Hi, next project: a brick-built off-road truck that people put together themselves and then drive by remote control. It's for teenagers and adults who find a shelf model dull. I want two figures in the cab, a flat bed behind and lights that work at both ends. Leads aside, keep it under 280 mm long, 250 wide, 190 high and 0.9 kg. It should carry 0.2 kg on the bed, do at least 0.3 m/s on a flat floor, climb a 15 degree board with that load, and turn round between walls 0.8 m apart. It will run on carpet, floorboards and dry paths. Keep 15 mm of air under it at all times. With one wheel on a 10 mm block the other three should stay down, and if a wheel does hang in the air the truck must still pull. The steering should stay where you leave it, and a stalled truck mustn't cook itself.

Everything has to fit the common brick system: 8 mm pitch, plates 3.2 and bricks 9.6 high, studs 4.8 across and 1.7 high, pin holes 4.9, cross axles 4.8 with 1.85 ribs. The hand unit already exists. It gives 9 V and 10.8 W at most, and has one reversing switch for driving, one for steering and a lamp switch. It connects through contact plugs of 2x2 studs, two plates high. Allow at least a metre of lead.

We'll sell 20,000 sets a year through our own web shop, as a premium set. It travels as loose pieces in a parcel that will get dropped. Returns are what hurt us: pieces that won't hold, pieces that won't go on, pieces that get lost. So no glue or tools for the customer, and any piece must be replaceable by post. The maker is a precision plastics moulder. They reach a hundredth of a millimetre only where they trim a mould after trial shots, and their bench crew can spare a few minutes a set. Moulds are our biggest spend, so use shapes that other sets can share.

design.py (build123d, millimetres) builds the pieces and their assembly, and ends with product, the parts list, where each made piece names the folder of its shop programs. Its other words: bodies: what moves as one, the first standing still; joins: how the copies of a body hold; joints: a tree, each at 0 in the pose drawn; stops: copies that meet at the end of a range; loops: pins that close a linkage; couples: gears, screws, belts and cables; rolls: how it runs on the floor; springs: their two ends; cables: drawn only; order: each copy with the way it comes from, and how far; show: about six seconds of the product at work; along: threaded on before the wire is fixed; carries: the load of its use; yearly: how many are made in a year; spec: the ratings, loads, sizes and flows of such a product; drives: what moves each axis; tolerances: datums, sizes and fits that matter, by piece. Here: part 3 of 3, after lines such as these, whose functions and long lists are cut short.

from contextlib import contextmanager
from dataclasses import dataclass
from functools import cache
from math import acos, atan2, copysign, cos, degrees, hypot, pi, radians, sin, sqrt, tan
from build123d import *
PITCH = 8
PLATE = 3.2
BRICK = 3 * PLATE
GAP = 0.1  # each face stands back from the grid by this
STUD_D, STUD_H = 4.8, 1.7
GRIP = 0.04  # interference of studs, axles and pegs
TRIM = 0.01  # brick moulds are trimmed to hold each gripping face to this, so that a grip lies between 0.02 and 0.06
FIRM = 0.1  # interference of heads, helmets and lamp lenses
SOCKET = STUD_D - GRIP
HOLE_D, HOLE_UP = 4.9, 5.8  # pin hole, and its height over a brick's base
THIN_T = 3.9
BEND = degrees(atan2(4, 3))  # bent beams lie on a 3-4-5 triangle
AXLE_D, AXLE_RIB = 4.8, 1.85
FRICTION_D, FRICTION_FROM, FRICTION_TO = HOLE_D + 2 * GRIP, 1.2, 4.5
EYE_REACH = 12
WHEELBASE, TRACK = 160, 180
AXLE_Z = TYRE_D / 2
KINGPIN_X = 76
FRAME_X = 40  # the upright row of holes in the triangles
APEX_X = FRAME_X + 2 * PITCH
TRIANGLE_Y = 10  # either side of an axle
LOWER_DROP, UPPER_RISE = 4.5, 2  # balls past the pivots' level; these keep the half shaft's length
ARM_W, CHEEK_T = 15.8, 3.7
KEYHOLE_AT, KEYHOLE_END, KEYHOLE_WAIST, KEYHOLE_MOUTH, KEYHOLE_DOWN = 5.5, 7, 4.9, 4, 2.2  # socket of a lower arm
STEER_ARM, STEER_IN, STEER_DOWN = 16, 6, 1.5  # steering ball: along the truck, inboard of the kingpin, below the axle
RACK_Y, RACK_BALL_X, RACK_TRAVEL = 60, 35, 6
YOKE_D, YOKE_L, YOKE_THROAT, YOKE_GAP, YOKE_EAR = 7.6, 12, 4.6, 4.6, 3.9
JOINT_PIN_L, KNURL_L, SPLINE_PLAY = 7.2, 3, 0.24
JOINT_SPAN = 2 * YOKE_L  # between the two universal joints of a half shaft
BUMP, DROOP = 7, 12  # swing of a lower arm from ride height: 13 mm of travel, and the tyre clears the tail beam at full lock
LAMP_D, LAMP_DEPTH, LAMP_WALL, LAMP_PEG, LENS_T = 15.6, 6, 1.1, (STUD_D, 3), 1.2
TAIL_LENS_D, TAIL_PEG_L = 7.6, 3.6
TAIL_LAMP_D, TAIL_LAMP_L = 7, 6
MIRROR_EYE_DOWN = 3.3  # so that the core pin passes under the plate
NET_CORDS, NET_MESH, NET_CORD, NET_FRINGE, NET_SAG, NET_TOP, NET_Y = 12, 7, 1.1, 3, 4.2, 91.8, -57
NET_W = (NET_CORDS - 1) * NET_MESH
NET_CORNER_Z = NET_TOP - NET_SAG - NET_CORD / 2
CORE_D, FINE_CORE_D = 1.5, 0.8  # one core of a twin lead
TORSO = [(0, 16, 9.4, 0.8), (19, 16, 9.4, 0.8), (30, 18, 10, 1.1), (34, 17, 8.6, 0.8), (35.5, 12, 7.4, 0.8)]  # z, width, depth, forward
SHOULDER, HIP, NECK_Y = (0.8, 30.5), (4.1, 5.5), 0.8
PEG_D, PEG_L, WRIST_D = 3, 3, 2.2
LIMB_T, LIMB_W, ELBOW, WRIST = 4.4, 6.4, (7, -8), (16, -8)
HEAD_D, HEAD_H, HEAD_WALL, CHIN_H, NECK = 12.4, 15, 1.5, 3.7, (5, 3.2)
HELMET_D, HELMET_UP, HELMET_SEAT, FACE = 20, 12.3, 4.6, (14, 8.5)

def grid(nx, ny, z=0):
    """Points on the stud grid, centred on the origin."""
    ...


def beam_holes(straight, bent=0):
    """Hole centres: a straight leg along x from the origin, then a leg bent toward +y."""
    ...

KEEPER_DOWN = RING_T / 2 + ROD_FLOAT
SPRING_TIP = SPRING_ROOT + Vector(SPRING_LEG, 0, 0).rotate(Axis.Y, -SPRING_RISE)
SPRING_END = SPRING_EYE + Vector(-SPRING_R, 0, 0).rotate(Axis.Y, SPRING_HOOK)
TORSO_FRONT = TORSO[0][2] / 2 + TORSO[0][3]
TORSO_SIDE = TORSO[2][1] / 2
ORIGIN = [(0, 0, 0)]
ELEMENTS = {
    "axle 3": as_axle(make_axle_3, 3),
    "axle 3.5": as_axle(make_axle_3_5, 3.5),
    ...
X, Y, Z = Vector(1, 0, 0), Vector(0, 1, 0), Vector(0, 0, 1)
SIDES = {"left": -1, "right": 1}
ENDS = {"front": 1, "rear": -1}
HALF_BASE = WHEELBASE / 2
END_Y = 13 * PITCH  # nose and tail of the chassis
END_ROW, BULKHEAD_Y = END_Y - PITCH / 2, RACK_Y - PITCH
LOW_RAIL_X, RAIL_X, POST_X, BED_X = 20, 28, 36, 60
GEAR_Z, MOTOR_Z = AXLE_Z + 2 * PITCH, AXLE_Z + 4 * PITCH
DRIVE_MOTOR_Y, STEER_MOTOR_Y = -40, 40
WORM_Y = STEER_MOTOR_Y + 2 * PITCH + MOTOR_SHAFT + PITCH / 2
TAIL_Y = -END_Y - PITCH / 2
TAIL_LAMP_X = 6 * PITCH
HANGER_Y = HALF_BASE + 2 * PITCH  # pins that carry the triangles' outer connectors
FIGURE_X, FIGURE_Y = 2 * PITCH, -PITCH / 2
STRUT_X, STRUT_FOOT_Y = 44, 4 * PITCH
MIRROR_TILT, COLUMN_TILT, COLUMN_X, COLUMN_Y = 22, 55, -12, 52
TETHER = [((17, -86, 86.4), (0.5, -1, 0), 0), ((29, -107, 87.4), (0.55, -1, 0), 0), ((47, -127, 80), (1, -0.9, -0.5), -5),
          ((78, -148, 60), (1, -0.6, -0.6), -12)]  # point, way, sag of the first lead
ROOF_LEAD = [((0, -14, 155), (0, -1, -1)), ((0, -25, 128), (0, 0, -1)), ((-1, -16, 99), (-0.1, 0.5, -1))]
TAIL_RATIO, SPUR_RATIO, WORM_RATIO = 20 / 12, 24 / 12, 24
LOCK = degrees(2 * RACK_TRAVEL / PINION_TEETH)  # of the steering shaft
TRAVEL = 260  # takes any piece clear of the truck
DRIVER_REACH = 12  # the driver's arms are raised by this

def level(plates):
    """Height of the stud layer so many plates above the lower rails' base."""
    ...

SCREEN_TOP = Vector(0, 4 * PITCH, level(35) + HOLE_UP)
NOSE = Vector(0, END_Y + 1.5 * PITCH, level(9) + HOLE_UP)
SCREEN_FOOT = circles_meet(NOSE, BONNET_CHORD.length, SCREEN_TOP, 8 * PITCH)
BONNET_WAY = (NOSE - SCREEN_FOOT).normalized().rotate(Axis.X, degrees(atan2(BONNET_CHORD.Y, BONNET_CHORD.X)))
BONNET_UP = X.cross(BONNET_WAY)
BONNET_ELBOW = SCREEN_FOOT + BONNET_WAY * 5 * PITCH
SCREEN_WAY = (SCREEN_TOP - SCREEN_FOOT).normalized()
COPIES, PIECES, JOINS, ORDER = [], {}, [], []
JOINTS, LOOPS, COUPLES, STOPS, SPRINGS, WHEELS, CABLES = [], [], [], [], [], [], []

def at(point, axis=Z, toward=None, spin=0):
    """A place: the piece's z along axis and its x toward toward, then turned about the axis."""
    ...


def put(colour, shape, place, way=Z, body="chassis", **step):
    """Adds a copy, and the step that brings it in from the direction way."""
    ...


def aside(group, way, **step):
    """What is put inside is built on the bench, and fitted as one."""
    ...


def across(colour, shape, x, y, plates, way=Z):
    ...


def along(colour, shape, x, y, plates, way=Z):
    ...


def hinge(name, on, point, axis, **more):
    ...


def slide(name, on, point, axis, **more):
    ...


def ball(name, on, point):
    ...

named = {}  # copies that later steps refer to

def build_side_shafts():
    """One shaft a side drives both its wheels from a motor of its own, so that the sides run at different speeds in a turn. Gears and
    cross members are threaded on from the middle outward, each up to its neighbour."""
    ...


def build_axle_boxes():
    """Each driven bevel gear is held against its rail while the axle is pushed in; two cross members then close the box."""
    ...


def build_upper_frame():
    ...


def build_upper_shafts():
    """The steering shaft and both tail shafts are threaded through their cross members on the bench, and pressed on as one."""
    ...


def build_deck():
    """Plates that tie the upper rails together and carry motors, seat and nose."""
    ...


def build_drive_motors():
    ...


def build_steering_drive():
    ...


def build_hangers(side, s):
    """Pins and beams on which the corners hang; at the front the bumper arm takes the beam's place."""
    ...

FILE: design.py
def build_corner(side, s, end, e):
    """Half shaft, hub carrier, both arms and the two triangles that carry them."""
    name, out, away = f"{side} {end}", X * s, Y * e
    p = lambda x, dy=0, dz=0: Vector(s * x, e * (HALF_BASE + dy), AXLE_Z + dz)
    inner_x = KINGPIN_X - JOINT_SPAN
    keyed = Z.cross(out)  # the side whose triangle has its cross hole at the foot
    pivot = at(p(FRAME_X, 0, -PITCH), Z, out)
    with aside(f"{name} corner", out):
        put("Black", "spline", at(p(inner_x + YOKE_L), out), Z, f"{name} half shaft")
        for x, way, ring, middle, shaft in ((inner_x, -out, "inner", "half shaft", "inner shaft"),
                                            (KINGPIN_X, out, "outer", "sliding yoke", "wheel")):
            near = put("Grey", "joint yoke", at(p(x), -way, Z), way, f"{name} {middle}")
            spider = put("Grey", "joint spider", at(p(x), out), way, f"{name} {ring} spider")
            put("Grey", "joint yoke", at(p(x), way, Y), way, f"{name} {shaft}")
            JOINS.append([put("Steel", "joint pin", at(p(x), Y), Y, f"{name} {ring} spider"), spider, "press"])
            JOINS.append([spider, near, "snap"])
        carrier = put("Black", "hub carrier", at(p(KINGPIN_X), Z, out), out, f"{name} hub")
        put("Black", "axle 3.5", at(p(KINGPIN_X + YOKE_THROAT + 1.75 * PITCH), out), out, f"{name} wheel")
        lower = put("White", "lower arm", pivot, body=f"{name} lower arm", path=[list(out * KEYHOLE_AT), [0, 0, -TRAVEL]])
        upper = put("White", "upper arm", at(p(APEX_X, 0, PITCH), -Z, out), Z, f"{name} upper arm")
        JOINS.extend([carrier, arm, "snap"] for arm in (lower, upper))
        spring = put("Steel", "road spring", pivot, -out)
        put("Black", "axle 3", at(p(FRAME_X, 0, -PITCH), Y), keyed)
        put("Black", "axle 4", at(p(APEX_X, 0, PITCH), Y), away)
        for d in (-1, 1):
            face, top = away * d, Z if (away * d).dot(keyed) < 0 else -Z
            put("Black", "triangle", at(p(FRAME_X, d * TRIANGLE_Y, PITCH), top.cross(out), top), face)
            put("Grey", "half bush", at(p(APEX_X, d * (TRIANGLE_Y + PITCH / 2), PITCH), face), face)
        stop = put("Black", "axle 4", at(p(FRAME_X, PITCH / 2, PITCH), Y), away)
        put("Grey", "cross connector", at(p(FRAME_X, 2 * PITCH, PITCH), Y, -Z), away)
        put("Grey", "bush", at(p(FRAME_X, PITCH / 2, 2 * PITCH), Y), Z)
        put("Black", "axle 3", at(p(FRAME_X, PITCH / 2, 2 * PITCH), Y), away)
        put("Grey", "half bush", at(p(FRAME_X, TRIANGLE_Y + PITCH / 2, 2 * PITCH), -away), away)
        if e > 0:
            put("Dark grey", "wing bracket", at(p(FRAME_X, PITCH / 2, 3 * PITCH), Y, out), Z)
            put("Grey", "axle 5.5", at(p(FRAME_X, PITCH / 4, 3 * PITCH), Y), away)
            put("Grey", "half bush", at(p(FRAME_X, TRIANGLE_Y + PITCH / 2, 3 * PITCH), -away), away)
            put("Dark grey", "wing bracket", at(p(FRAME_X, 2.5 * PITCH, 3 * PITCH), Y, out), away)
            put("White", "plate 2x3", at(p(FRAME_X + 1.5 * PITCH, 1.5 * PITCH, 3.5 * PITCH + PLATE), -Z, Y))
        else:
            put("Black", "axle 4", at(p(FRAME_X, -PITCH / 2, 3 * PITCH), Y), away)
        put("Grey", "cross connector", at(p(FRAME_X, -2 * PITCH, 3 * PITCH), Y, -Z), -away)
    rack_ball, hub_ball = Vector(s * RACK_BALL_X, e * RACK_Y, AXLE_Z - STEER_DOWN), p(KINGPIN_X - STEER_IN, -STEER_ARM, -STEER_DOWN)
    link = put("Dark grey", "track rod", at((rack_ball + hub_ball) / 2, Z, hub_ball - rack_ball), -Z, f"{name} track rod")
    keeper = put("Black", "half bush", at(rack_ball - Z * (KEEPER_DOWN + THIN_T / 2), -Z), -Z, f"{end} rack")
    JOINS.extend([[link, carrier, "snap"], [keeper, named[end, "rack"], "press"]])
    SPRINGS.append({"copy": spring, "from": ["chassis", tuple((pivot * Pos(SPRING_END)).position)],
                    "to": [f"{name} lower arm", tuple((pivot * Pos(SPRING_TIP)).position)]})

    hinge(f"{name} lower arm", "chassis", p(FRAME_X, 0, -PITCH), Y * -s, range=[-DROOP, BUMP], lifted=True)
    STOPS.extend({"joint": f"{name} lower arm", "at": end_of, "between": [lower, met]} for end_of, met in ((BUMP, stop), (-DROOP, upper)))
    ball(f"{name} hub", f"{name} lower arm", p(KINGPIN_X, 0, -PITCH - LOWER_DROP))
    ball(f"{name} upper arm", f"{name} hub", p(KINGPIN_X, 0, PITCH + UPPER_RISE))
    ball(f"{name} track rod", f"{name} hub", hub_ball)
    hinge(f"{name} wheel", f"{name} hub", p(KINGPIN_X + 2 * PITCH), X)
    hinge(f"{name} inner spider", f"{name} inner shaft", p(inner_x), Y)
    hinge(f"{name} half shaft", f"{name} inner spider", p(inner_x), Z)
    slide(f"{name} sliding yoke", f"{name} half shaft", p(KINGPIN_X - PITCH), out)
    hinge(f"{name} outer spider", f"{name} sliding yoke", p(KINGPIN_X), Z)
    # The rod's eye floats on the rack's ball, which guides it like an upright pin that can tilt
    LOOPS.append({"between": [f"{name} track rod", f"{end} rack"], "at": tuple(rack_ball), "axis": tuple(Z)})
    for d in (-1, 1):
        LOOPS.append({"between": [f"{name} upper arm", "chassis"], "at": tuple(p(APEX_X, d * (ARM_W - CHEEK_T) / 2, PITCH)),
                      "axis": tuple(Y)})
        LOOPS.append({"between": [f"{name} outer spider", f"{name} wheel"], "at": tuple(p(KINGPIN_X, d * (JOINT_PIN_L + YOKE_GAP) / 4)),
                      "axis": tuple(Y)})


def build_wheel(side, s, end, e):
    body, place = f"{side} {end} wheel", at((s * TRACK / 2, e * HALF_BASE, AXLE_Z), X * s)
    with aside(body, X * s):
        rim = put("White", "rim", place, Z, body)
        tyre = put("Black", "tyre", place, X * s, body)
    PIECES["Black tyre"]["finish"] = "#2c2e33 rubber"
    JOINS.append([rim, tyre, "press"])
    WHEELS.append([body, tyre])


def build_bed():
    for s in SIDES.values():
        across("White", "brick 2x4", s * 6 * PITCH, -2 * PITCH, 10)
        across("White", "plate 2x6", s * 5 * PITCH, -2 * PITCH, 13)
        along("White", "plate 4x6", s * 6 * PITCH, -6 * PITCH, 13)
        across("White", "brick 1x4", s * 6 * PITCH, -1.5 * PITCH, 14)
        along("White", "brick 2x4", s * 6 * PITCH, -4 * PITCH, 14)
        along("White", "brick 1x6", s * BED_X, -5 * PITCH, 14)
        along("White", "plate 1x2", s * BED_X, -9 * PITCH, 14)
        across("White", "plate 2x4", s * 6 * PITCH, -END_Y, 13)
        across("White", "plate 1x1", s * BED_X, -END_ROW, 14)
        named[s, "ring"] = put("White", "ring plate", at((s * BED_X, TAIL_Y, level(14)), Z, X * s))
        for plates in (15, 16):
            along("White", "plate 1x6", s * BED_X, -11 * PITCH, plates)
        for x in (6, 7):
            lens = put("Red", "tail lens", at((s * x * PITCH, -END_Y, MOTOR_Z), -Y), -Y)
            JOINS.append([lens, named["tail beam"], "press"])
        # A lamp lights the inner lens; the outer one is a reflector
        lamp = put("Black", "tail lamp", at((s * TAIL_LAMP_X, PITCH - END_Y, MOTOR_Z), Y), path=[[0, PITCH, 0], [0, 0, TRAVEL]])
        JOINS.append([lamp, named["tail beam"], "press"])
    named["bed floor"] = across("White", "plate 4x8", 0, -11 * PITCH, 13)
    across("White", "holed brick 14", 0, TAIL_Y, 14)
    for x in (-PITCH, PITCH):
        put("Grey", "stud pin", at((x, TAIL_Y - PITCH / 2, level(14) + HOLE_UP), Y), -Y)
    put("White", "plate 4x4", at((0, TAIL_Y - PITCH / 2, level(14) + HOLE_UP), -Y), -Y)
    for y, z, way in ((-END_Y, GEAR_Z, -1), (END_Y, AXLE_Z, 1)):
        hook = put("Red", "tow hook", at((0, y, z), Y * way, Z * way), Y * way)
        JOINS.extend([hook, named[way, z], how] for how in ("snap", "press"))


def build_seat():
    """The cab posts come first, while their inner bushes can still be reached."""
    for side, s in SIDES.items():
        out, hole = X * s, lambda x, row: Vector(s * x, 0, GEAR_Z + row * PITCH)
        put("Black", "pin", at(hole(POST_X - 4, 0), out), out)
        with aside(f"{side} cab post", out):
            put("White", "holed brick 14", at(hole(POST_X, 6) + Y * HOLE_UP, -Y, Z))
            put("White", "tile 1x8", at(hole(POST_X, 3) + Y * (HOLE_UP - BRICK), -Y, Z), -Y)
            put("White", "tile 1x6", at(hole(POST_X, 10) + Y * (HOLE_UP - BRICK), -Y, Z), -Y)
            for row in (4, 5):
                put("Grey", "stud pin", at(hole(POST_X + 4, row), -out), out)
            named[side, "door"] = put("White", f"door {side}", at(hole(POST_X + 4, 5), out, Y), out)
        put("Black", "axle 3.5", at(hole(POST_X - 2.4, 2), out), out)
        named[s, "door bush"] = put("Grey", "half bush", at(hole(POST_X + 6 + PLATE, 2), -out), out)
        put("Grey", "half bush", at(hole(RAIL_X - 6, 2), out), path=[list(out * -PITCH), [0, 0, TRAVEL]])
    across("Black", "plate 4x8", 0, PITCH, 13)
    for s in SIDES.values():
        across("White", "brick 2x4", s * FIGURE_X, 0, 14)
    for plates in (17, 18):
        across("White", "plate 2x8", 0, 0, plates)
    for s in SIDES.values():
        put("Black", "stud pin", at((s * (POST_X - 4), 0, GEAR_Z + 6 * PITCH), X * s), path=[[-s * 2 * PITCH, 0, 0], [0, 0, TRAVEL]])


def build_nose():
    for s in SIDES.values():
        along("White", "twin holed brick", s * LOW_RAIL_X, NOSE.Y - PITCH / 2, 9)
        across("Grey", "brick 1x1", s * LOW_RAIL_X, NOSE.Y - PITCH, 12)
        along("Dark grey", "tile 1x2", s * LOW_RAIL_X, END_Y - PITCH, 9)
    across("White", "twin holed brick", 0, NOSE.Y, 9)
    across("White", "brick 1x2", 0, NOSE.Y, 12)
    for x in (-PITCH / 2, PITCH / 2):
        put("Grey", "stud pin", at(NOSE + (x, PITCH / 2, 0), -Y), Y)
    put("White", "plate 3x4", at(NOSE + (0, PITCH / 2, PITCH), Y), Y)
    across("Black", "plate 1x4", 0, WORM_Y + 2 * PITCH, 9)
    across("Black", "brick 1x4", 0, WORM_Y + 2 * PITCH, 10)
    across("Black", "brick 2x4", 0, WORM_Y + 1.5 * PITCH, 13)
    for plates in (16, 17):
        across("White", "plate 2x2", 0, WORM_Y + 1.5 * PITCH, plates)
    along("Pearl grey", "scoop", 0, WORM_Y + 1.5 * PITCH, 18)
    for hole in beam_holes(4, 4)[-2:]:
        on_bar = lambda x: at((x, HANGER_Y - PITCH + hole[0], AXLE_Z + hole[1]), X, Y, BEND)
        put("Black", "axle 11", on_bar(-PITCH / 2), -X)
        for s in SIDES.values():
            put("Grey", "bush", on_bar(s * POST_X), X * s)


def build_figure(who, x, reach):
    seat = Pos(x, FIGURE_Y, level(19))
    with aside(who, Z):
        torso = put("Blue", "figure torso", seat)
        for s in SIDES.values():
            leg = put("Blue", "figure leg", seat * at((s * HIP[0], TORSO_FRONT, HIP[1]), X), Y)
            shoulder = seat * at((s * (TORSO_SIDE + LIMB_T / 2 + GAP), *SHOULDER), X, Y, reach)
            arm = put("Blue", "figure arm", shoulder, X * s)
            hand = put("Yellow", "figure hand", shoulder * Pos(*WRIST), Y.rotate(Axis.X, reach))
            JOINS.extend([[leg, torso, "press"], [arm, torso, "press"], [hand, arm, "press"]])
        neck = seat * Pos(0, NECK_Y, TORSO[-1][0])
        head = put("Yellow", "figure head", neck)
        crown_place = neck * Pos(0, 0, HELMET_UP)
        helmet = put("Black", "helmet", crown_place)
        visor = put("Clear", "visor", crown_place, Y)
        JOINS.extend([[head, torso, "press"], [helmet, head, "press"], [visor, helmet, "snap"]])


def build_crew():
    build_figure("driver", -FIGURE_X, DRIVER_REACH)
    build_figure("passenger", FIGURE_X, 0)
    foot, way = Vector(COLUMN_X, COLUMN_Y, level(16) + HOLE_UP), Y.rotate(Axis.X, 180 - COLUMN_TILT)
    with aside("steering column", Z):
        along("Black", "holed brick 1", COLUMN_X + PITCH, COLUMN_Y, 16)
        put("Black", "pin", at(foot + X * (PITCH / 2), X), -X)
        put("Black", "eye connector", at(foot, X, way), -X)
        put("Black", "axle 4.5", at(foot + way * (PITCH / 2 + 2.25 * PITCH), way, X), way)
        put("Grey", "steering wheel", at(foot + way * (5 * PITCH - 1), way, X, 90), way)


def build_bonnet():
    """Everything between the screen pillars is threaded on three cross axles, from the right."""
    foot = lambda x: at(SCREEN_FOOT + X * x, X, BONNET_WAY)
    elbow = lambda x: at(BONNET_ELBOW + X * x, X, BONNET_WAY)
    top = lambda x: at(SCREEN_TOP + X * x, X, SCREEN_WAY)
    dash = lambda x, ahead: SCREEN_FOOT + X * x + BONNET_UP * PITCH + BONNET_WAY * ahead
    pillar = lambda x: at(SCREEN_FOOT + X * x, X, SCREEN_WAY)
    with aside("bonnet and screen", Z):
        put("Black", "axle 12", foot(0), X)
        put("White", "beam 9", pillar(POST_X), X)
        put("Grey", "axle 12", top(0), X)
        put("Grey", "bush", top(RAIL_X), -X)
        for x in (2, 0, -2):
            put("White", "joiner", top(x * PITCH), -X)
        put("Grey", "bush", top(-RAIL_X), -X)
        for x in range(RAIL_X, -POST_X, -PITCH):
            if abs(x) in (12, RAIL_X):
                put("White", "bent beam 4x6", at(SCREEN_FOOT + X * x, -X, BONNET_WAY), -X)
            else:
                put("Black", "cross connector", at(SCREEN_FOOT + X * x, X, BONNET_UP), -X)
            if x == RAIL_X:
                put("Black", "axle 8", elbow(0), -X)
            elif abs(x) == 20:
                put("Grey", "bush", elbow(x), -X)
        put("White", "beam 9", pillar(-POST_X), -X)
        for x in (-20, -4, 4, 20):
            put("Grey", "pin", at(dash(x, -PITCH / 2), BONNET_WAY, X), -BONNET_WAY)
        put("Black", "beam 8", at(dash(-RAIL_X, -PITCH), BONNET_WAY, X), -BONNET_WAY)
        put("Grey", "stud pin", at(dash(-12, -1.5 * PITCH), BONNET_WAY, X), -BONNET_WAY)
        put("Grey", "tile 1x2", at(dash(-2 * PITCH, -1.5 * PITCH), -BONNET_WAY, X), -BONNET_WAY)
        for s in SIDES.values():
            hole, facing = SCREEN_FOOT + SCREEN_WAY * 2 * PITCH, -Y.rotate(Axis.X, -MIRROR_TILT)
            back = at(hole + X * s * 6 * PITCH + facing * MIRROR_EYE_DOWN, facing, X * -s)
            put("Black", "pin", at(hole + X * s * (POST_X + 4), X), X * s)
            put("Black", "mirror back", back, X * s)
            put("Silver", "mirror face", back * Pos(0, 0, PLATE), facing)
    for side, s in SIDES.items():
        out, anchor = X * s, Vector(0, STRUT_FOOT_Y, GEAR_Z)
        way = (anchor - SCREEN_FOOT).normalized()
        put("Black", "axle 3", at(NOSE + out * LOW_RAIL_X, X, BONNET_WAY, -BEND), out)
        with aside(f"{side} strut", out):
            put("Grey", "eye connector", at(SCREEN_FOOT + out * STRUT_X, X, way))
            put("Black", "axle 7", at(SCREEN_FOOT + out * STRUT_X + way * 4 * PITCH, way, X), way)
            put("Grey", "eye connector", at(anchor + out * STRUT_X, way, -out), way)
            put("Black", "axle pin", at(anchor + out * (STRUT_X - EYE_REACH), -out, way), -out)


def build_roof():
    middle = 2 * PITCH
    for side, s in SIDES.items():
        x, out = s * (POST_X + PITCH), X * s
        for z in (level(30), level(35)):
            put("Black", "pin", at((s * (POST_X + 4), 0, z + HOLE_UP), out), out)
        with aside(f"{side} roof beam", out):
            along("White", "holed brick 2", x, 0, 30)
            for plates in (33, 34):
                along("White", "plate 1x2", x, 0, plates)
            along("White", "holed brick 6", x, middle, 35)
            along("Black", "plate 1x2", x, 0, 38)
    across("Black", "plate 4x12", 0, middle + PITCH, 38)
    along("White", "contact plate 2x4", 0, middle + PITCH, 39)  # carries the current from the plug to the lamp bar
    for y in (middle - PITCH / 2, middle + PITCH / 2):
        across("White", "contact plate 1x2", 0, y, 40)
    for s in SIDES.values():
        for y in (middle, SCREEN_TOP.Y):
            across("White", "plate 2x3", s * 2.5 * PITCH, y, 39)
        across("White", "tile 1x2", s * 2 * PITCH, middle - PITCH / 2, 40)
        across("White", "plate 1x1", s * RAIL_X, middle - PITCH / 2, 40)
    lamp_y = SCREEN_TOP.Y + PITCH / 2
    for shape, plates in (("plate 1x8", 40), ("plate 1x8", 41), ("tile 1x8", 42)):
        across("Black", shape, 0, lamp_y - PITCH, plates)
    bar = across("White", "lamp bar", 0, lamp_y, 40)
    across("Black", "tile 1x8", 0, lamp_y, 43)
    for x, _, _ in grid(4, 1):
        place = at((2 * x, lamp_y + PITCH / 2, level(40) + HOLE_UP), Y)
        reflector = put("Silver", "reflector", place, Y)
        lens = put("Clear", "lamp lens", place * Pos(0, 0, LAMP_DEPTH - LENS_T), Y)
        JOINS.extend([[reflector, bar, "press"], [lens, reflector, "press"]])


def lead(*stations, d=CORE_D):
    """Twin lead through (point, direction) stations; its two cores lie level with each other wherever it does not run upright."""
    side, cores = X, ([], [])
    for point, way in stations:
        way = Vector(way).normalized()
        flat = Z.cross(way)
        side = (flat * copysign(1, flat.dot(side)) if flat.length > 0.4 else side - way * side.dot(way)).normalized()
        for core, s in zip(cores, (-1, 1)):
            core.append(["chassis", tuple(Vector(point) + side * s * d / 2), tuple(way)])
    CABLES.extend({"d": d, "finish": "black rubber", "through": core} for core in cores)


def plug(x, y, plates, way):
    """Presses a plug on; gives the station where its lead leaves."""
    put("Black", "plug", at((x, y, level(plates)), Z, way))
    return Vector(x, y, level(plates + 1)) + way * (PITCH - GAP), way


def arriving(station):
    return station[0], -station[1]


def tether(lane):
    """One of the three leads that leave side by side over the tailboard; they go on for 1.3 m to the hand unit."""
    return [(Vector(point) + Vector(way).cross(-Z).normalized() * lane * 2.2 * CORE_D + Z * (lane < 0) * drop, way) for point, way,
            drop in TETHER]


def build_wiring():
    deck, motor_x = 16, 3 * PITCH  # the motors' top, and the middle of their outer studs
    over, well_y = level(deck) + 6, -2 * PITCH
    lead(plug(-motor_x, DRIVE_MOTOR_Y - PITCH, deck, -Y), ((-12, -69, over), (1, -0.6, 0)), *tether(-1))
    lead(plug(-motor_x, DRIVE_MOTOR_Y + PITCH, deck, X), arriving(plug(motor_x, DRIVE_MOTOR_Y + PITCH, deck, -X)))
    lead(plug(-PITCH, STEER_MOTOR_Y - PITCH, deck, X), ((10, 33, 75), -Z), ((8, 22, 64), -Y), ((-10, -3, 64), (-0.2, -1, 0)),
         ((-12, -13, 74), Z), ((-10, -24, over), (0.3, -1, 0)),
         ((1, -56, over), (0.35, -1, 0)), *tether(0))
    lead(plug(PITCH, well_y, 10, -X), ((-8.5, -18.5, 72), Z), ((-7, -19.5, 80), (0.2, -0.2, 1)), ((-3, -27, over), (0.3, -1, 0)),
         ((6, -54, over), (0.35, -1, 0)), *tether(1))
    named["lamp plug"] = plug(PITCH, well_y, 12, -X)
    feed, way = plug(PITCH, well_y, 14, X)
    for s in SIDES.values():
        lamp = Vector(s * TAIL_LAMP_X, PITCH - END_Y + TAIL_LAMP_L, MOTOR_Z), Y
        lead(lamp, ((s * 44.5, -85, 69), (-s, 0, 1)), ((s * 41.5, -86, 77), (-s * 0.3, 0.2, 1)), ((s * 37, -82, 82), (-s, 1.2, 0.1)),
             ((6 + s * 11, -66, 80), (-s, 0.8 + 0.6 * s, 0.1)), ((11.5 + s * 1.5, -52, 82.8), Y), ((11 + s * 1.5, -32, over - 0.6), Y),
             ((16, -19.5 - s * 1.2, over - 1), (1, 0.5, -0.1)), ((22, well_y - s, 80.6), -Z), arriving((feed - Y * s, way)), d=FINE_CORE_D)


def build_roof_lead():
    lead(plug(0, 2 * PITCH, 41, -Y), *ROOF_LEAD, ((-7, -14.6, 77.6), (0, -0.15, -1)), arriving(named["lamp plug"]))


def build_ties():
    """The net over the leads, its four bands, and the lap belt."""
    net = put("Black", "net", at((0, NET_Y, NET_TOP)), in_place="tied")
    for side, s in SIDES.items():
        for end, e, post in (("front", 1, "door bush"), ("rear", -1, "ring")):
            knot = s * NET_W / 2, NET_Y + e * NET_W / 2, NET_CORNER_Z
            strap = put("Blue", f"{side} {end} band", at(knot), in_place="tied")
            JOINS.extend([[strap, net, "tie"], [strap, named[s, post], "tie"]])
    put("Grey", "chain", at((0, 0, GEAR_Z + 5 * PITCH)), in_place="threaded")


def build():
    build_side_shafts()
    build_axle_boxes()
    build_upper_frame()
    build_upper_shafts()
    build_deck()
    build_drive_motors()
    build_steering_drive()
    build_bed()
    for side, s in SIDES.items():
        build_hangers(side, s)
        for end, e in ENDS.items():
            build_corner(side, s, end, e)
    build_wiring()
    build_seat()
    build_nose()
    build_crew()
    build_bonnet()
    build_roof()
    build_roof_lead()
    build_ties()
    for side, s in SIDES.items():
        for end, e in ENDS.items():
            build_wheel(side, s, end, e)


def grips():
    """The joins that follow from the places: studs in sockets, pins in holes, axles in cross holes."""
    spot = lambda c, point: tuple(round(v + 0.013, 1) for v in (c.place * Pos(*point)).position)
    found = []
    for male, female, how in (("studs", "sockets", "press"), ("snaps", "holes", "snap"), ("rubs", "holes", "press")):
        rooms = {spot(c, p): c.name for c in COPIES for p in getattr(ELEMENTS[c.shape], female)}
        found += [(c.name, rooms[spot(c, p)], how) for c in COPIES for p in getattr(ELEMENTS[c.shape], male) if spot(c, p) in rooms]
    crosses = [(c, c.place * Pos(*p)) for c in COPIES for p in ELEMENTS[c.shape].crosses]
    for shaft in (c for c in COPIES if ELEMENTS[c.shape].shank):
        (low, high), back = ELEMENTS[shaft.shape].shank, shaft.place.inverse()
        for c, place in (pair for pair in crosses if pair[0].body == shaft.body):
            p = (back * place).position
            if hypot(p.X, p.Y) < GAP and low < p.Z < high:
                found.append((shaft.name, c.name, "press"))
    return [list(join) for join in dict.fromkeys(found)]


@cache
def solid(shape):
    return ELEMENTS[shape].make()


def copies(piece):
    return [c.place * solid(c.shape) for c in COPIES if c.piece == piece]


build()

if __name__ == "__main__":
    assembly = Compound(children=[
        *copies("Black holed brick 6"),  # Black holed brick 6
        *copies("Black axle 16"),  # Black axle 16
        *copies("Black joiner"),  # Black joiner
        *copies("Black axle 12"),  # Black axle 12
        *copies("Grey gear 24"),  # Grey gear 24
        *copies("Black plate 2x6"),  # Black plate 2x6
        *copies("Black holed brick 4"),  # Black holed brick 4
        *copies("Black plate 1x6"),  # Black plate 1x6
        *copies("Grey bevel gear"),  # Grey bevel gear
        *copies("Black axle 4.5"),  # Black axle 4.5
        *copies("Grey bush"),  # Grey bush
        *copies("Black tile 1x6"),  # Black tile 1x6

        *copies("Black plate 2x8"),  # Black plate 2x8
        *copies("Black plate 1x8"),  # Black plate 1x8
        *copies("Black rack"),  # Black rack
        *copies("Black holed brick 14"),  # Black holed brick 14
        *copies("Black holed brick 12"),  # Black holed brick 12
        *copies("Black axle 11"),  # Black axle 11
        *copies("Black axle 10"),  # Black axle 10
        *copies("Grey gear 12"),  # Grey gear 12
        *copies("Grey pinion"),  # Grey pinion
        *copies("Grey clutch hub"),  # Grey clutch hub
        *copies("White worm wheel"),  # White worm wheel
        *copies("Black worm box"),  # Black worm box
        *copies("Grey half bush"),  # Grey half bush
        *copies("Grey gear 20"),  # Grey gear 20
        *copies("Black plate 4x8"),  # Black plate 4x8
        *copies("Black plate 1x4"),  # Black plate 1x4
        *copies("Black brick 1x4"),  # Black brick 1x4
        *copies("Black brick 2x2"),  # Black brick 2x2
        *copies("Grey motor case"),  # Grey motor case
        *copies("Grey motor shaft"),  # Grey motor shaft
        *copies("Grey joiner"),  # Grey joiner
        *copies("White holed brick 16"),  # White holed brick 16
        *copies("Black axle 5"),  # Black axle 5
        *copies("Black bush"),  # Black bush
        *copies("Grey worm"),  # Grey worm
        *copies("Black axle 6"),  # Black axle 6
        *copies("White brick 2x4"),  # White brick 2x4
        *copies("White plate 2x6"),  # White plate 2x6
        *copies("White plate 4x6"),  # White plate 4x6
        *copies("White brick 1x4"),  # White brick 1x4
        *copies("White brick 1x6"),  # White brick 1x6
        *copies("White plate 1x2"),  # White plate 1x2
        *copies("White plate 2x4"),  # White plate 2x4
        *copies("White plate 1x1"),  # White plate 1x1
        *copies("White ring plate"),  # White ring plate
        *copies("White plate 1x6"),  # White plate 1x6
        *copies("Red tail lens"),  # Red tail lens
        *copies("Black tail lamp"),  # Black tail lamp
        *copies("White plate 4x8"),  # White plate 4x8
        *copies("White holed brick 14"),  # White holed brick 14
        *copies("Grey stud pin"),  # Grey stud pin
        *copies("White plate 4x4"),  # White plate 4x4
        *copies("Red tow hook"),  # Red tow hook
        *copies("Black long pin"),  # Black long pin
        *copies("Black spacer pin"),  # Black spacer pin
        *copies("Dark grey beam 3"),  # Dark grey beam 3
        *copies("Black axle pin"),  # Black axle pin
        *copies("White bent beam 4x4"),  # White bent beam 4x4
        *copies("Black buffer pin"),  # Black buffer pin
        *copies("Black spline"),  # Black spline
        *copies("Grey joint yoke"),  # Grey joint yoke
        *copies("Grey joint spider"),  # Grey joint spider
        *copies("Steel joint pin"),  # Steel joint pin
        *copies("Black hub carrier"),  # Black hub carrier
        *copies("Black axle 3.5"),  # Black axle 3.5
        *copies("White lower arm"),  # White lower arm
        *copies("White upper arm"),  # White upper arm
        *copies("Steel road spring"),  # Steel road spring
        *copies("Black axle 3"),  # Black axle 3
        *copies("Black axle 4"),  # Black axle 4
        *copies("Black triangle"),  # Black triangle
        *copies("Grey cross connector"),  # Grey cross connector
        *copies("Dark grey wing bracket"),  # Dark grey wing bracket
        *copies("Grey axle 5.5"),  # Grey axle 5.5
        *copies("White plate 2x3"),  # White plate 2x3
        *copies("Dark grey track rod"),  # Dark grey track rod
        *copies("Black half bush"),  # Black half bush
        *copies("Black plug"),  # Black plug
        *copies("Black pin"),  # Black pin
        *copies("White tile 1x8"),  # White tile 1x8
        *copies("White tile 1x6"),  # White tile 1x6
        *copies("White door left"),  # White door left
        *copies("White door right"),  # White door right
        *copies("White plate 2x8"),  # White plate 2x8
        *copies("Black stud pin"),  # Black stud pin
        *copies("White twin holed brick"),  # White twin holed brick
        *copies("Grey brick 1x1"),  # Grey brick 1x1
        *copies("Dark grey tile 1x2"),  # Dark grey tile 1x2
        *copies("White brick 1x2"),  # White brick 1x2
        *copies("White plate 3x4"),  # White plate 3x4
        *copies("Black brick 2x4"),  # Black brick 2x4
        *copies("White plate 2x2"),  # White plate 2x2
        *copies("Pearl grey scoop"),  # Pearl grey scoop
        *copies("Blue figure torso"),  # Blue figure torso
        *copies("Blue figure leg"),  # Blue figure leg
        *copies("Blue figure arm"),  # Blue figure arm
        *copies("Yellow figure hand"),  # Yellow figure hand
        *copies("Yellow figure head"),  # Yellow figure head
        *copies("Black helmet"),  # Black helmet
        *copies("Clear visor"),  # Clear visor
        *copies("Black holed brick 1"),  # Black holed brick 1
        *copies("Black eye connector"),  # Black eye connector
        *copies("Grey steering wheel"),  # Grey steering wheel
        *copies("White beam 9"),  # White beam 9
        *copies("Grey axle 12"),  # Grey axle 12
        *copies("White joiner"),  # White joiner
        *copies("White bent beam 4x6"),  # White bent beam 4x6
        *copies("Black axle 8"),  # Black axle 8
        *copies("Black cross connector"),  # Black cross connector
        *copies("Grey pin"),  # Grey pin
        *copies("Black beam 8"),  # Black beam 8
        *copies("Grey tile 1x2"),  # Grey tile 1x2
        *copies("Black mirror back"),  # Black mirror back
        *copies("Silver mirror face"),  # Silver mirror face
        *copies("Grey eye connector"),  # Grey eye connector
        *copies("Black axle 7"),  # Black axle 7
        *copies("White holed brick 2"),  # White holed brick 2
        *copies("White holed brick 6"),  # White holed brick 6
        *copies("Black plate 1x2"),  # Black plate 1x2
        *copies("Black plate 4x12"),  # Black plate 4x12
        *copies("White contact plate 2x4"),  # White contact plate 2x4
        *copies("White contact plate 1x2"),  # White contact plate 1x2
        *copies("White tile 1x2"),  # White tile 1x2
        *copies("Black tile 1x8"),  # Black tile 1x8
        *copies("White lamp bar"),  # White lamp bar
        *copies("Silver reflector"),  # Silver reflector
        *copies("Clear lamp lens"),  # Clear lamp lens
        *copies("Black net"),  # Black net
        *copies("Blue left front band"),  # Blue left front band
        *copies("Blue left rear band"),  # Blue left rear band
        *copies("Blue right front band"),  # Blue right front band
        *copies("Blue right rear band"),  # Blue right rear band
        *copies("Grey chain"),  # Grey chain
        *copies("White rim"),  # White rim
        *copies("Black tyre"),  # Black tyre
    ])

MOTOR_STALL, MOTOR_RPM, EFFICIENCY = 0.06, 360, 0.8


def drive(joint, motor_copies, reduction=1, efficiency=1):
    """A motor is rated at a third of its stall torque."""
    peak = MOTOR_STALL * reduction * efficiency
    return {"joint": joint, "by": motor_copies, "rated": round(peak / 3, 3), "peak": round(peak, 3),
            "speed": round(6 * MOTOR_RPM / reduction)}


def bump(*corners):
    """The suspension at rest, but for the corners that ride up."""
    return {f"{side} {end} lower arm": (BUMP - 0.5) * (f"{side} {end}" in corners) for side in SIDES for end in ENDS}


def trimmed(point, d):
    return {"at": list(point), "d": d, "size": [-TRIM, TRIM]}


def gripping(element):
    """One of each kind of gripping face or bearing hole of an element; what it holds, all of its kind hold."""
    shank = [(0, 0, sum(element.shank) / 2)] if element.shank else []
    rounds = (element.studs, STUD_D), (element.crosses, AXLE_D - GRIP), (shank, AXLE_D), (element.holes, HOLE_D), (element.rubs, FRICTION_D)
    walls = [{"at": [x - SOCKET / 2, y, STUD_H / 2], "place": TRIM} for x, y, _ in element.sockets[:1] if not element.crosses]
    return walls + [trimmed(points[0], d) for points, d in rounds if points]


def firm(z, d, y=0):
    return {"at": [0, y, z], "d": d, "size": [-GRIP, GRIP]}


TOLERANCES = {c.piece: {"features": gripping(ELEMENTS[c.shape])} for c in COPIES
              if gripping(ELEMENTS[c.shape]) and not ELEMENTS[c.shape].bought}
OTHER_GRIPS = {
    "Dark grey wing bracket": [trimmed((PITCH, 0, 0), SOCKET)],
    "Red tow hook": [trimmed((0, 0, -(FRICTION_FROM + FRICTION_TO) / 2), FRICTION_D)],
    "Red tail lens": [trimmed((0, 0, -TAIL_PEG_L / 2), HOLE_D + GRIP)],
    "Silver reflector": [trimmed((0, 0, -LAMP_PEG[1] / 2), LAMP_PEG[0] + GRIP), firm(LAMP_DEPTH - LENS_T / 2, LAMP_D - 2)],
    "Clear lamp lens": [firm(LENS_T / 2, LAMP_D - 2 + FIRM)],
    "Blue figure torso": [firm(TORSO[-1][0] - PEG_L / 2, NECK[0], NECK_Y), trimmed((TORSO_SIDE + PEG_L / 2, *SHOULDER), PEG_D + GRIP),
                          trimmed((HIP[0], TORSO_FRONT - PEG_L / 4, HIP[1]), PEG_D)],
    "Blue figure arm": [trimmed(ORIGIN[0], PEG_D), trimmed((WRIST[0] - PEG_L / 2, WRIST[1], 0), WRIST_D)],
    "Yellow figure hand": [trimmed((-PEG_L / 2, 0, 0), WRIST_D + GRIP)],
    "Blue figure leg": [trimmed((-PEG_L / 2, 0, 0), PEG_D + GRIP)],
    "Yellow figure head": [firm(-PEG_L / 2, NECK[0] + FIRM), firm(NECK[1] + HEAD_H - 2, HEAD_D)],
    "Black helmet": [firm(NECK[1] + HEAD_H - HELMET_UP - 2, HEAD_D - FIRM)],
}
for piece_name, features in OTHER_GRIPS.items():
    TOLERANCES.setdefault(piece_name, {"features": []})["features"] += features

product = {
    "name": "Brick-built remote control off-road truck (toy)",
    "yearly": 20000,
    "pieces": PIECES,
    "bodies": {body: [c.name for c in COPIES if c.body == body] for body in dict.fromkeys(c.body for c in COPIES)},
    "joins": grips() + JOINS,
    "joints": JOINTS,
    "stops": STOPS,
    "springs": SPRINGS,
    "loops": LOOPS,
    "couples": COUPLES,
    # The steering drive stands at its motor; the steering shaft gets 90 degrees a second, and the clutch's 0.13 N m
    "drives": [*(drive(f"{side} side shaft", named[side, "motor"], TAIL_RATIO * SPUR_RATIO, EFFICIENCY) for side in SIDES),
               drive("steering motor", named["steering motor"])],
    "rolls": {"along": [0, 1, 0], "wheels": WHEELS, "driven_by": "left rear wheel"},  # all four are driven
    # Supply: 9 V from six AA cells in the hand unit, which is left out; its 1.5 A resettable fuse guards the leads against a short, and
    #   its main switch cuts all three rails
    # Each motor's own thermistor holds 0.15 A, and cuts a stall of 0.36 A back within seconds.
    # Drive rail, 0.72 A at stall: spring-centred reversing switch, first lead, plug on the left motor, link lead to the right motor
    #   (turned, so that they counter-rotate). The two run in parallel and share no gear, so they act as a differential.
    # Steering rail, 0.36 A at stall: spring-centred reversing switch, second lead under the seat, plug on the steering motor.
    # Lamp rail, 0.12 A: on-off switch, third lead, lowest plug in the well. On it stand the plug of the roof lead and the plug of the
    #   two tail lamps; the roof lead's other plug stands on contact plates that run under the lamp bar.
    # All leads come with their plugs on, and have two 0.25 mm2 cores, good for 2 A. There is no board, brake, encoder or sensor.
    "cables": CABLES,
    "carries": [{"on": [named["bed floor"]], "newtons": 2}],
    "spec": {"grams": 750, "size": [220, 252, 170], "volts": 9, "watts": 10.8},
    "tolerances": TOLERANCES,
    "order": ORDER,
    "show": [
        {"light": True, "seconds": 0.2},
        {"move": {**bump(), "left side shaft": -180}, "seconds": 1.2},
        {"move": {**bump("left front"), "left side shaft": -225}, "seconds": 0.5},
        {"move": {**bump("left rear"), "left side shaft": -315}, "seconds": 0.8},
        {"move": {**bump(), "left side shaft": -360}, "seconds": 0.5},
        {"move": {"steering motor": WORM_RATIO * (LOCK - 2)}, "seconds": 1.2},
        {"move": {"steering motor": -WORM_RATIO * LOCK / 2}, "seconds": 1.6},
    ],
}
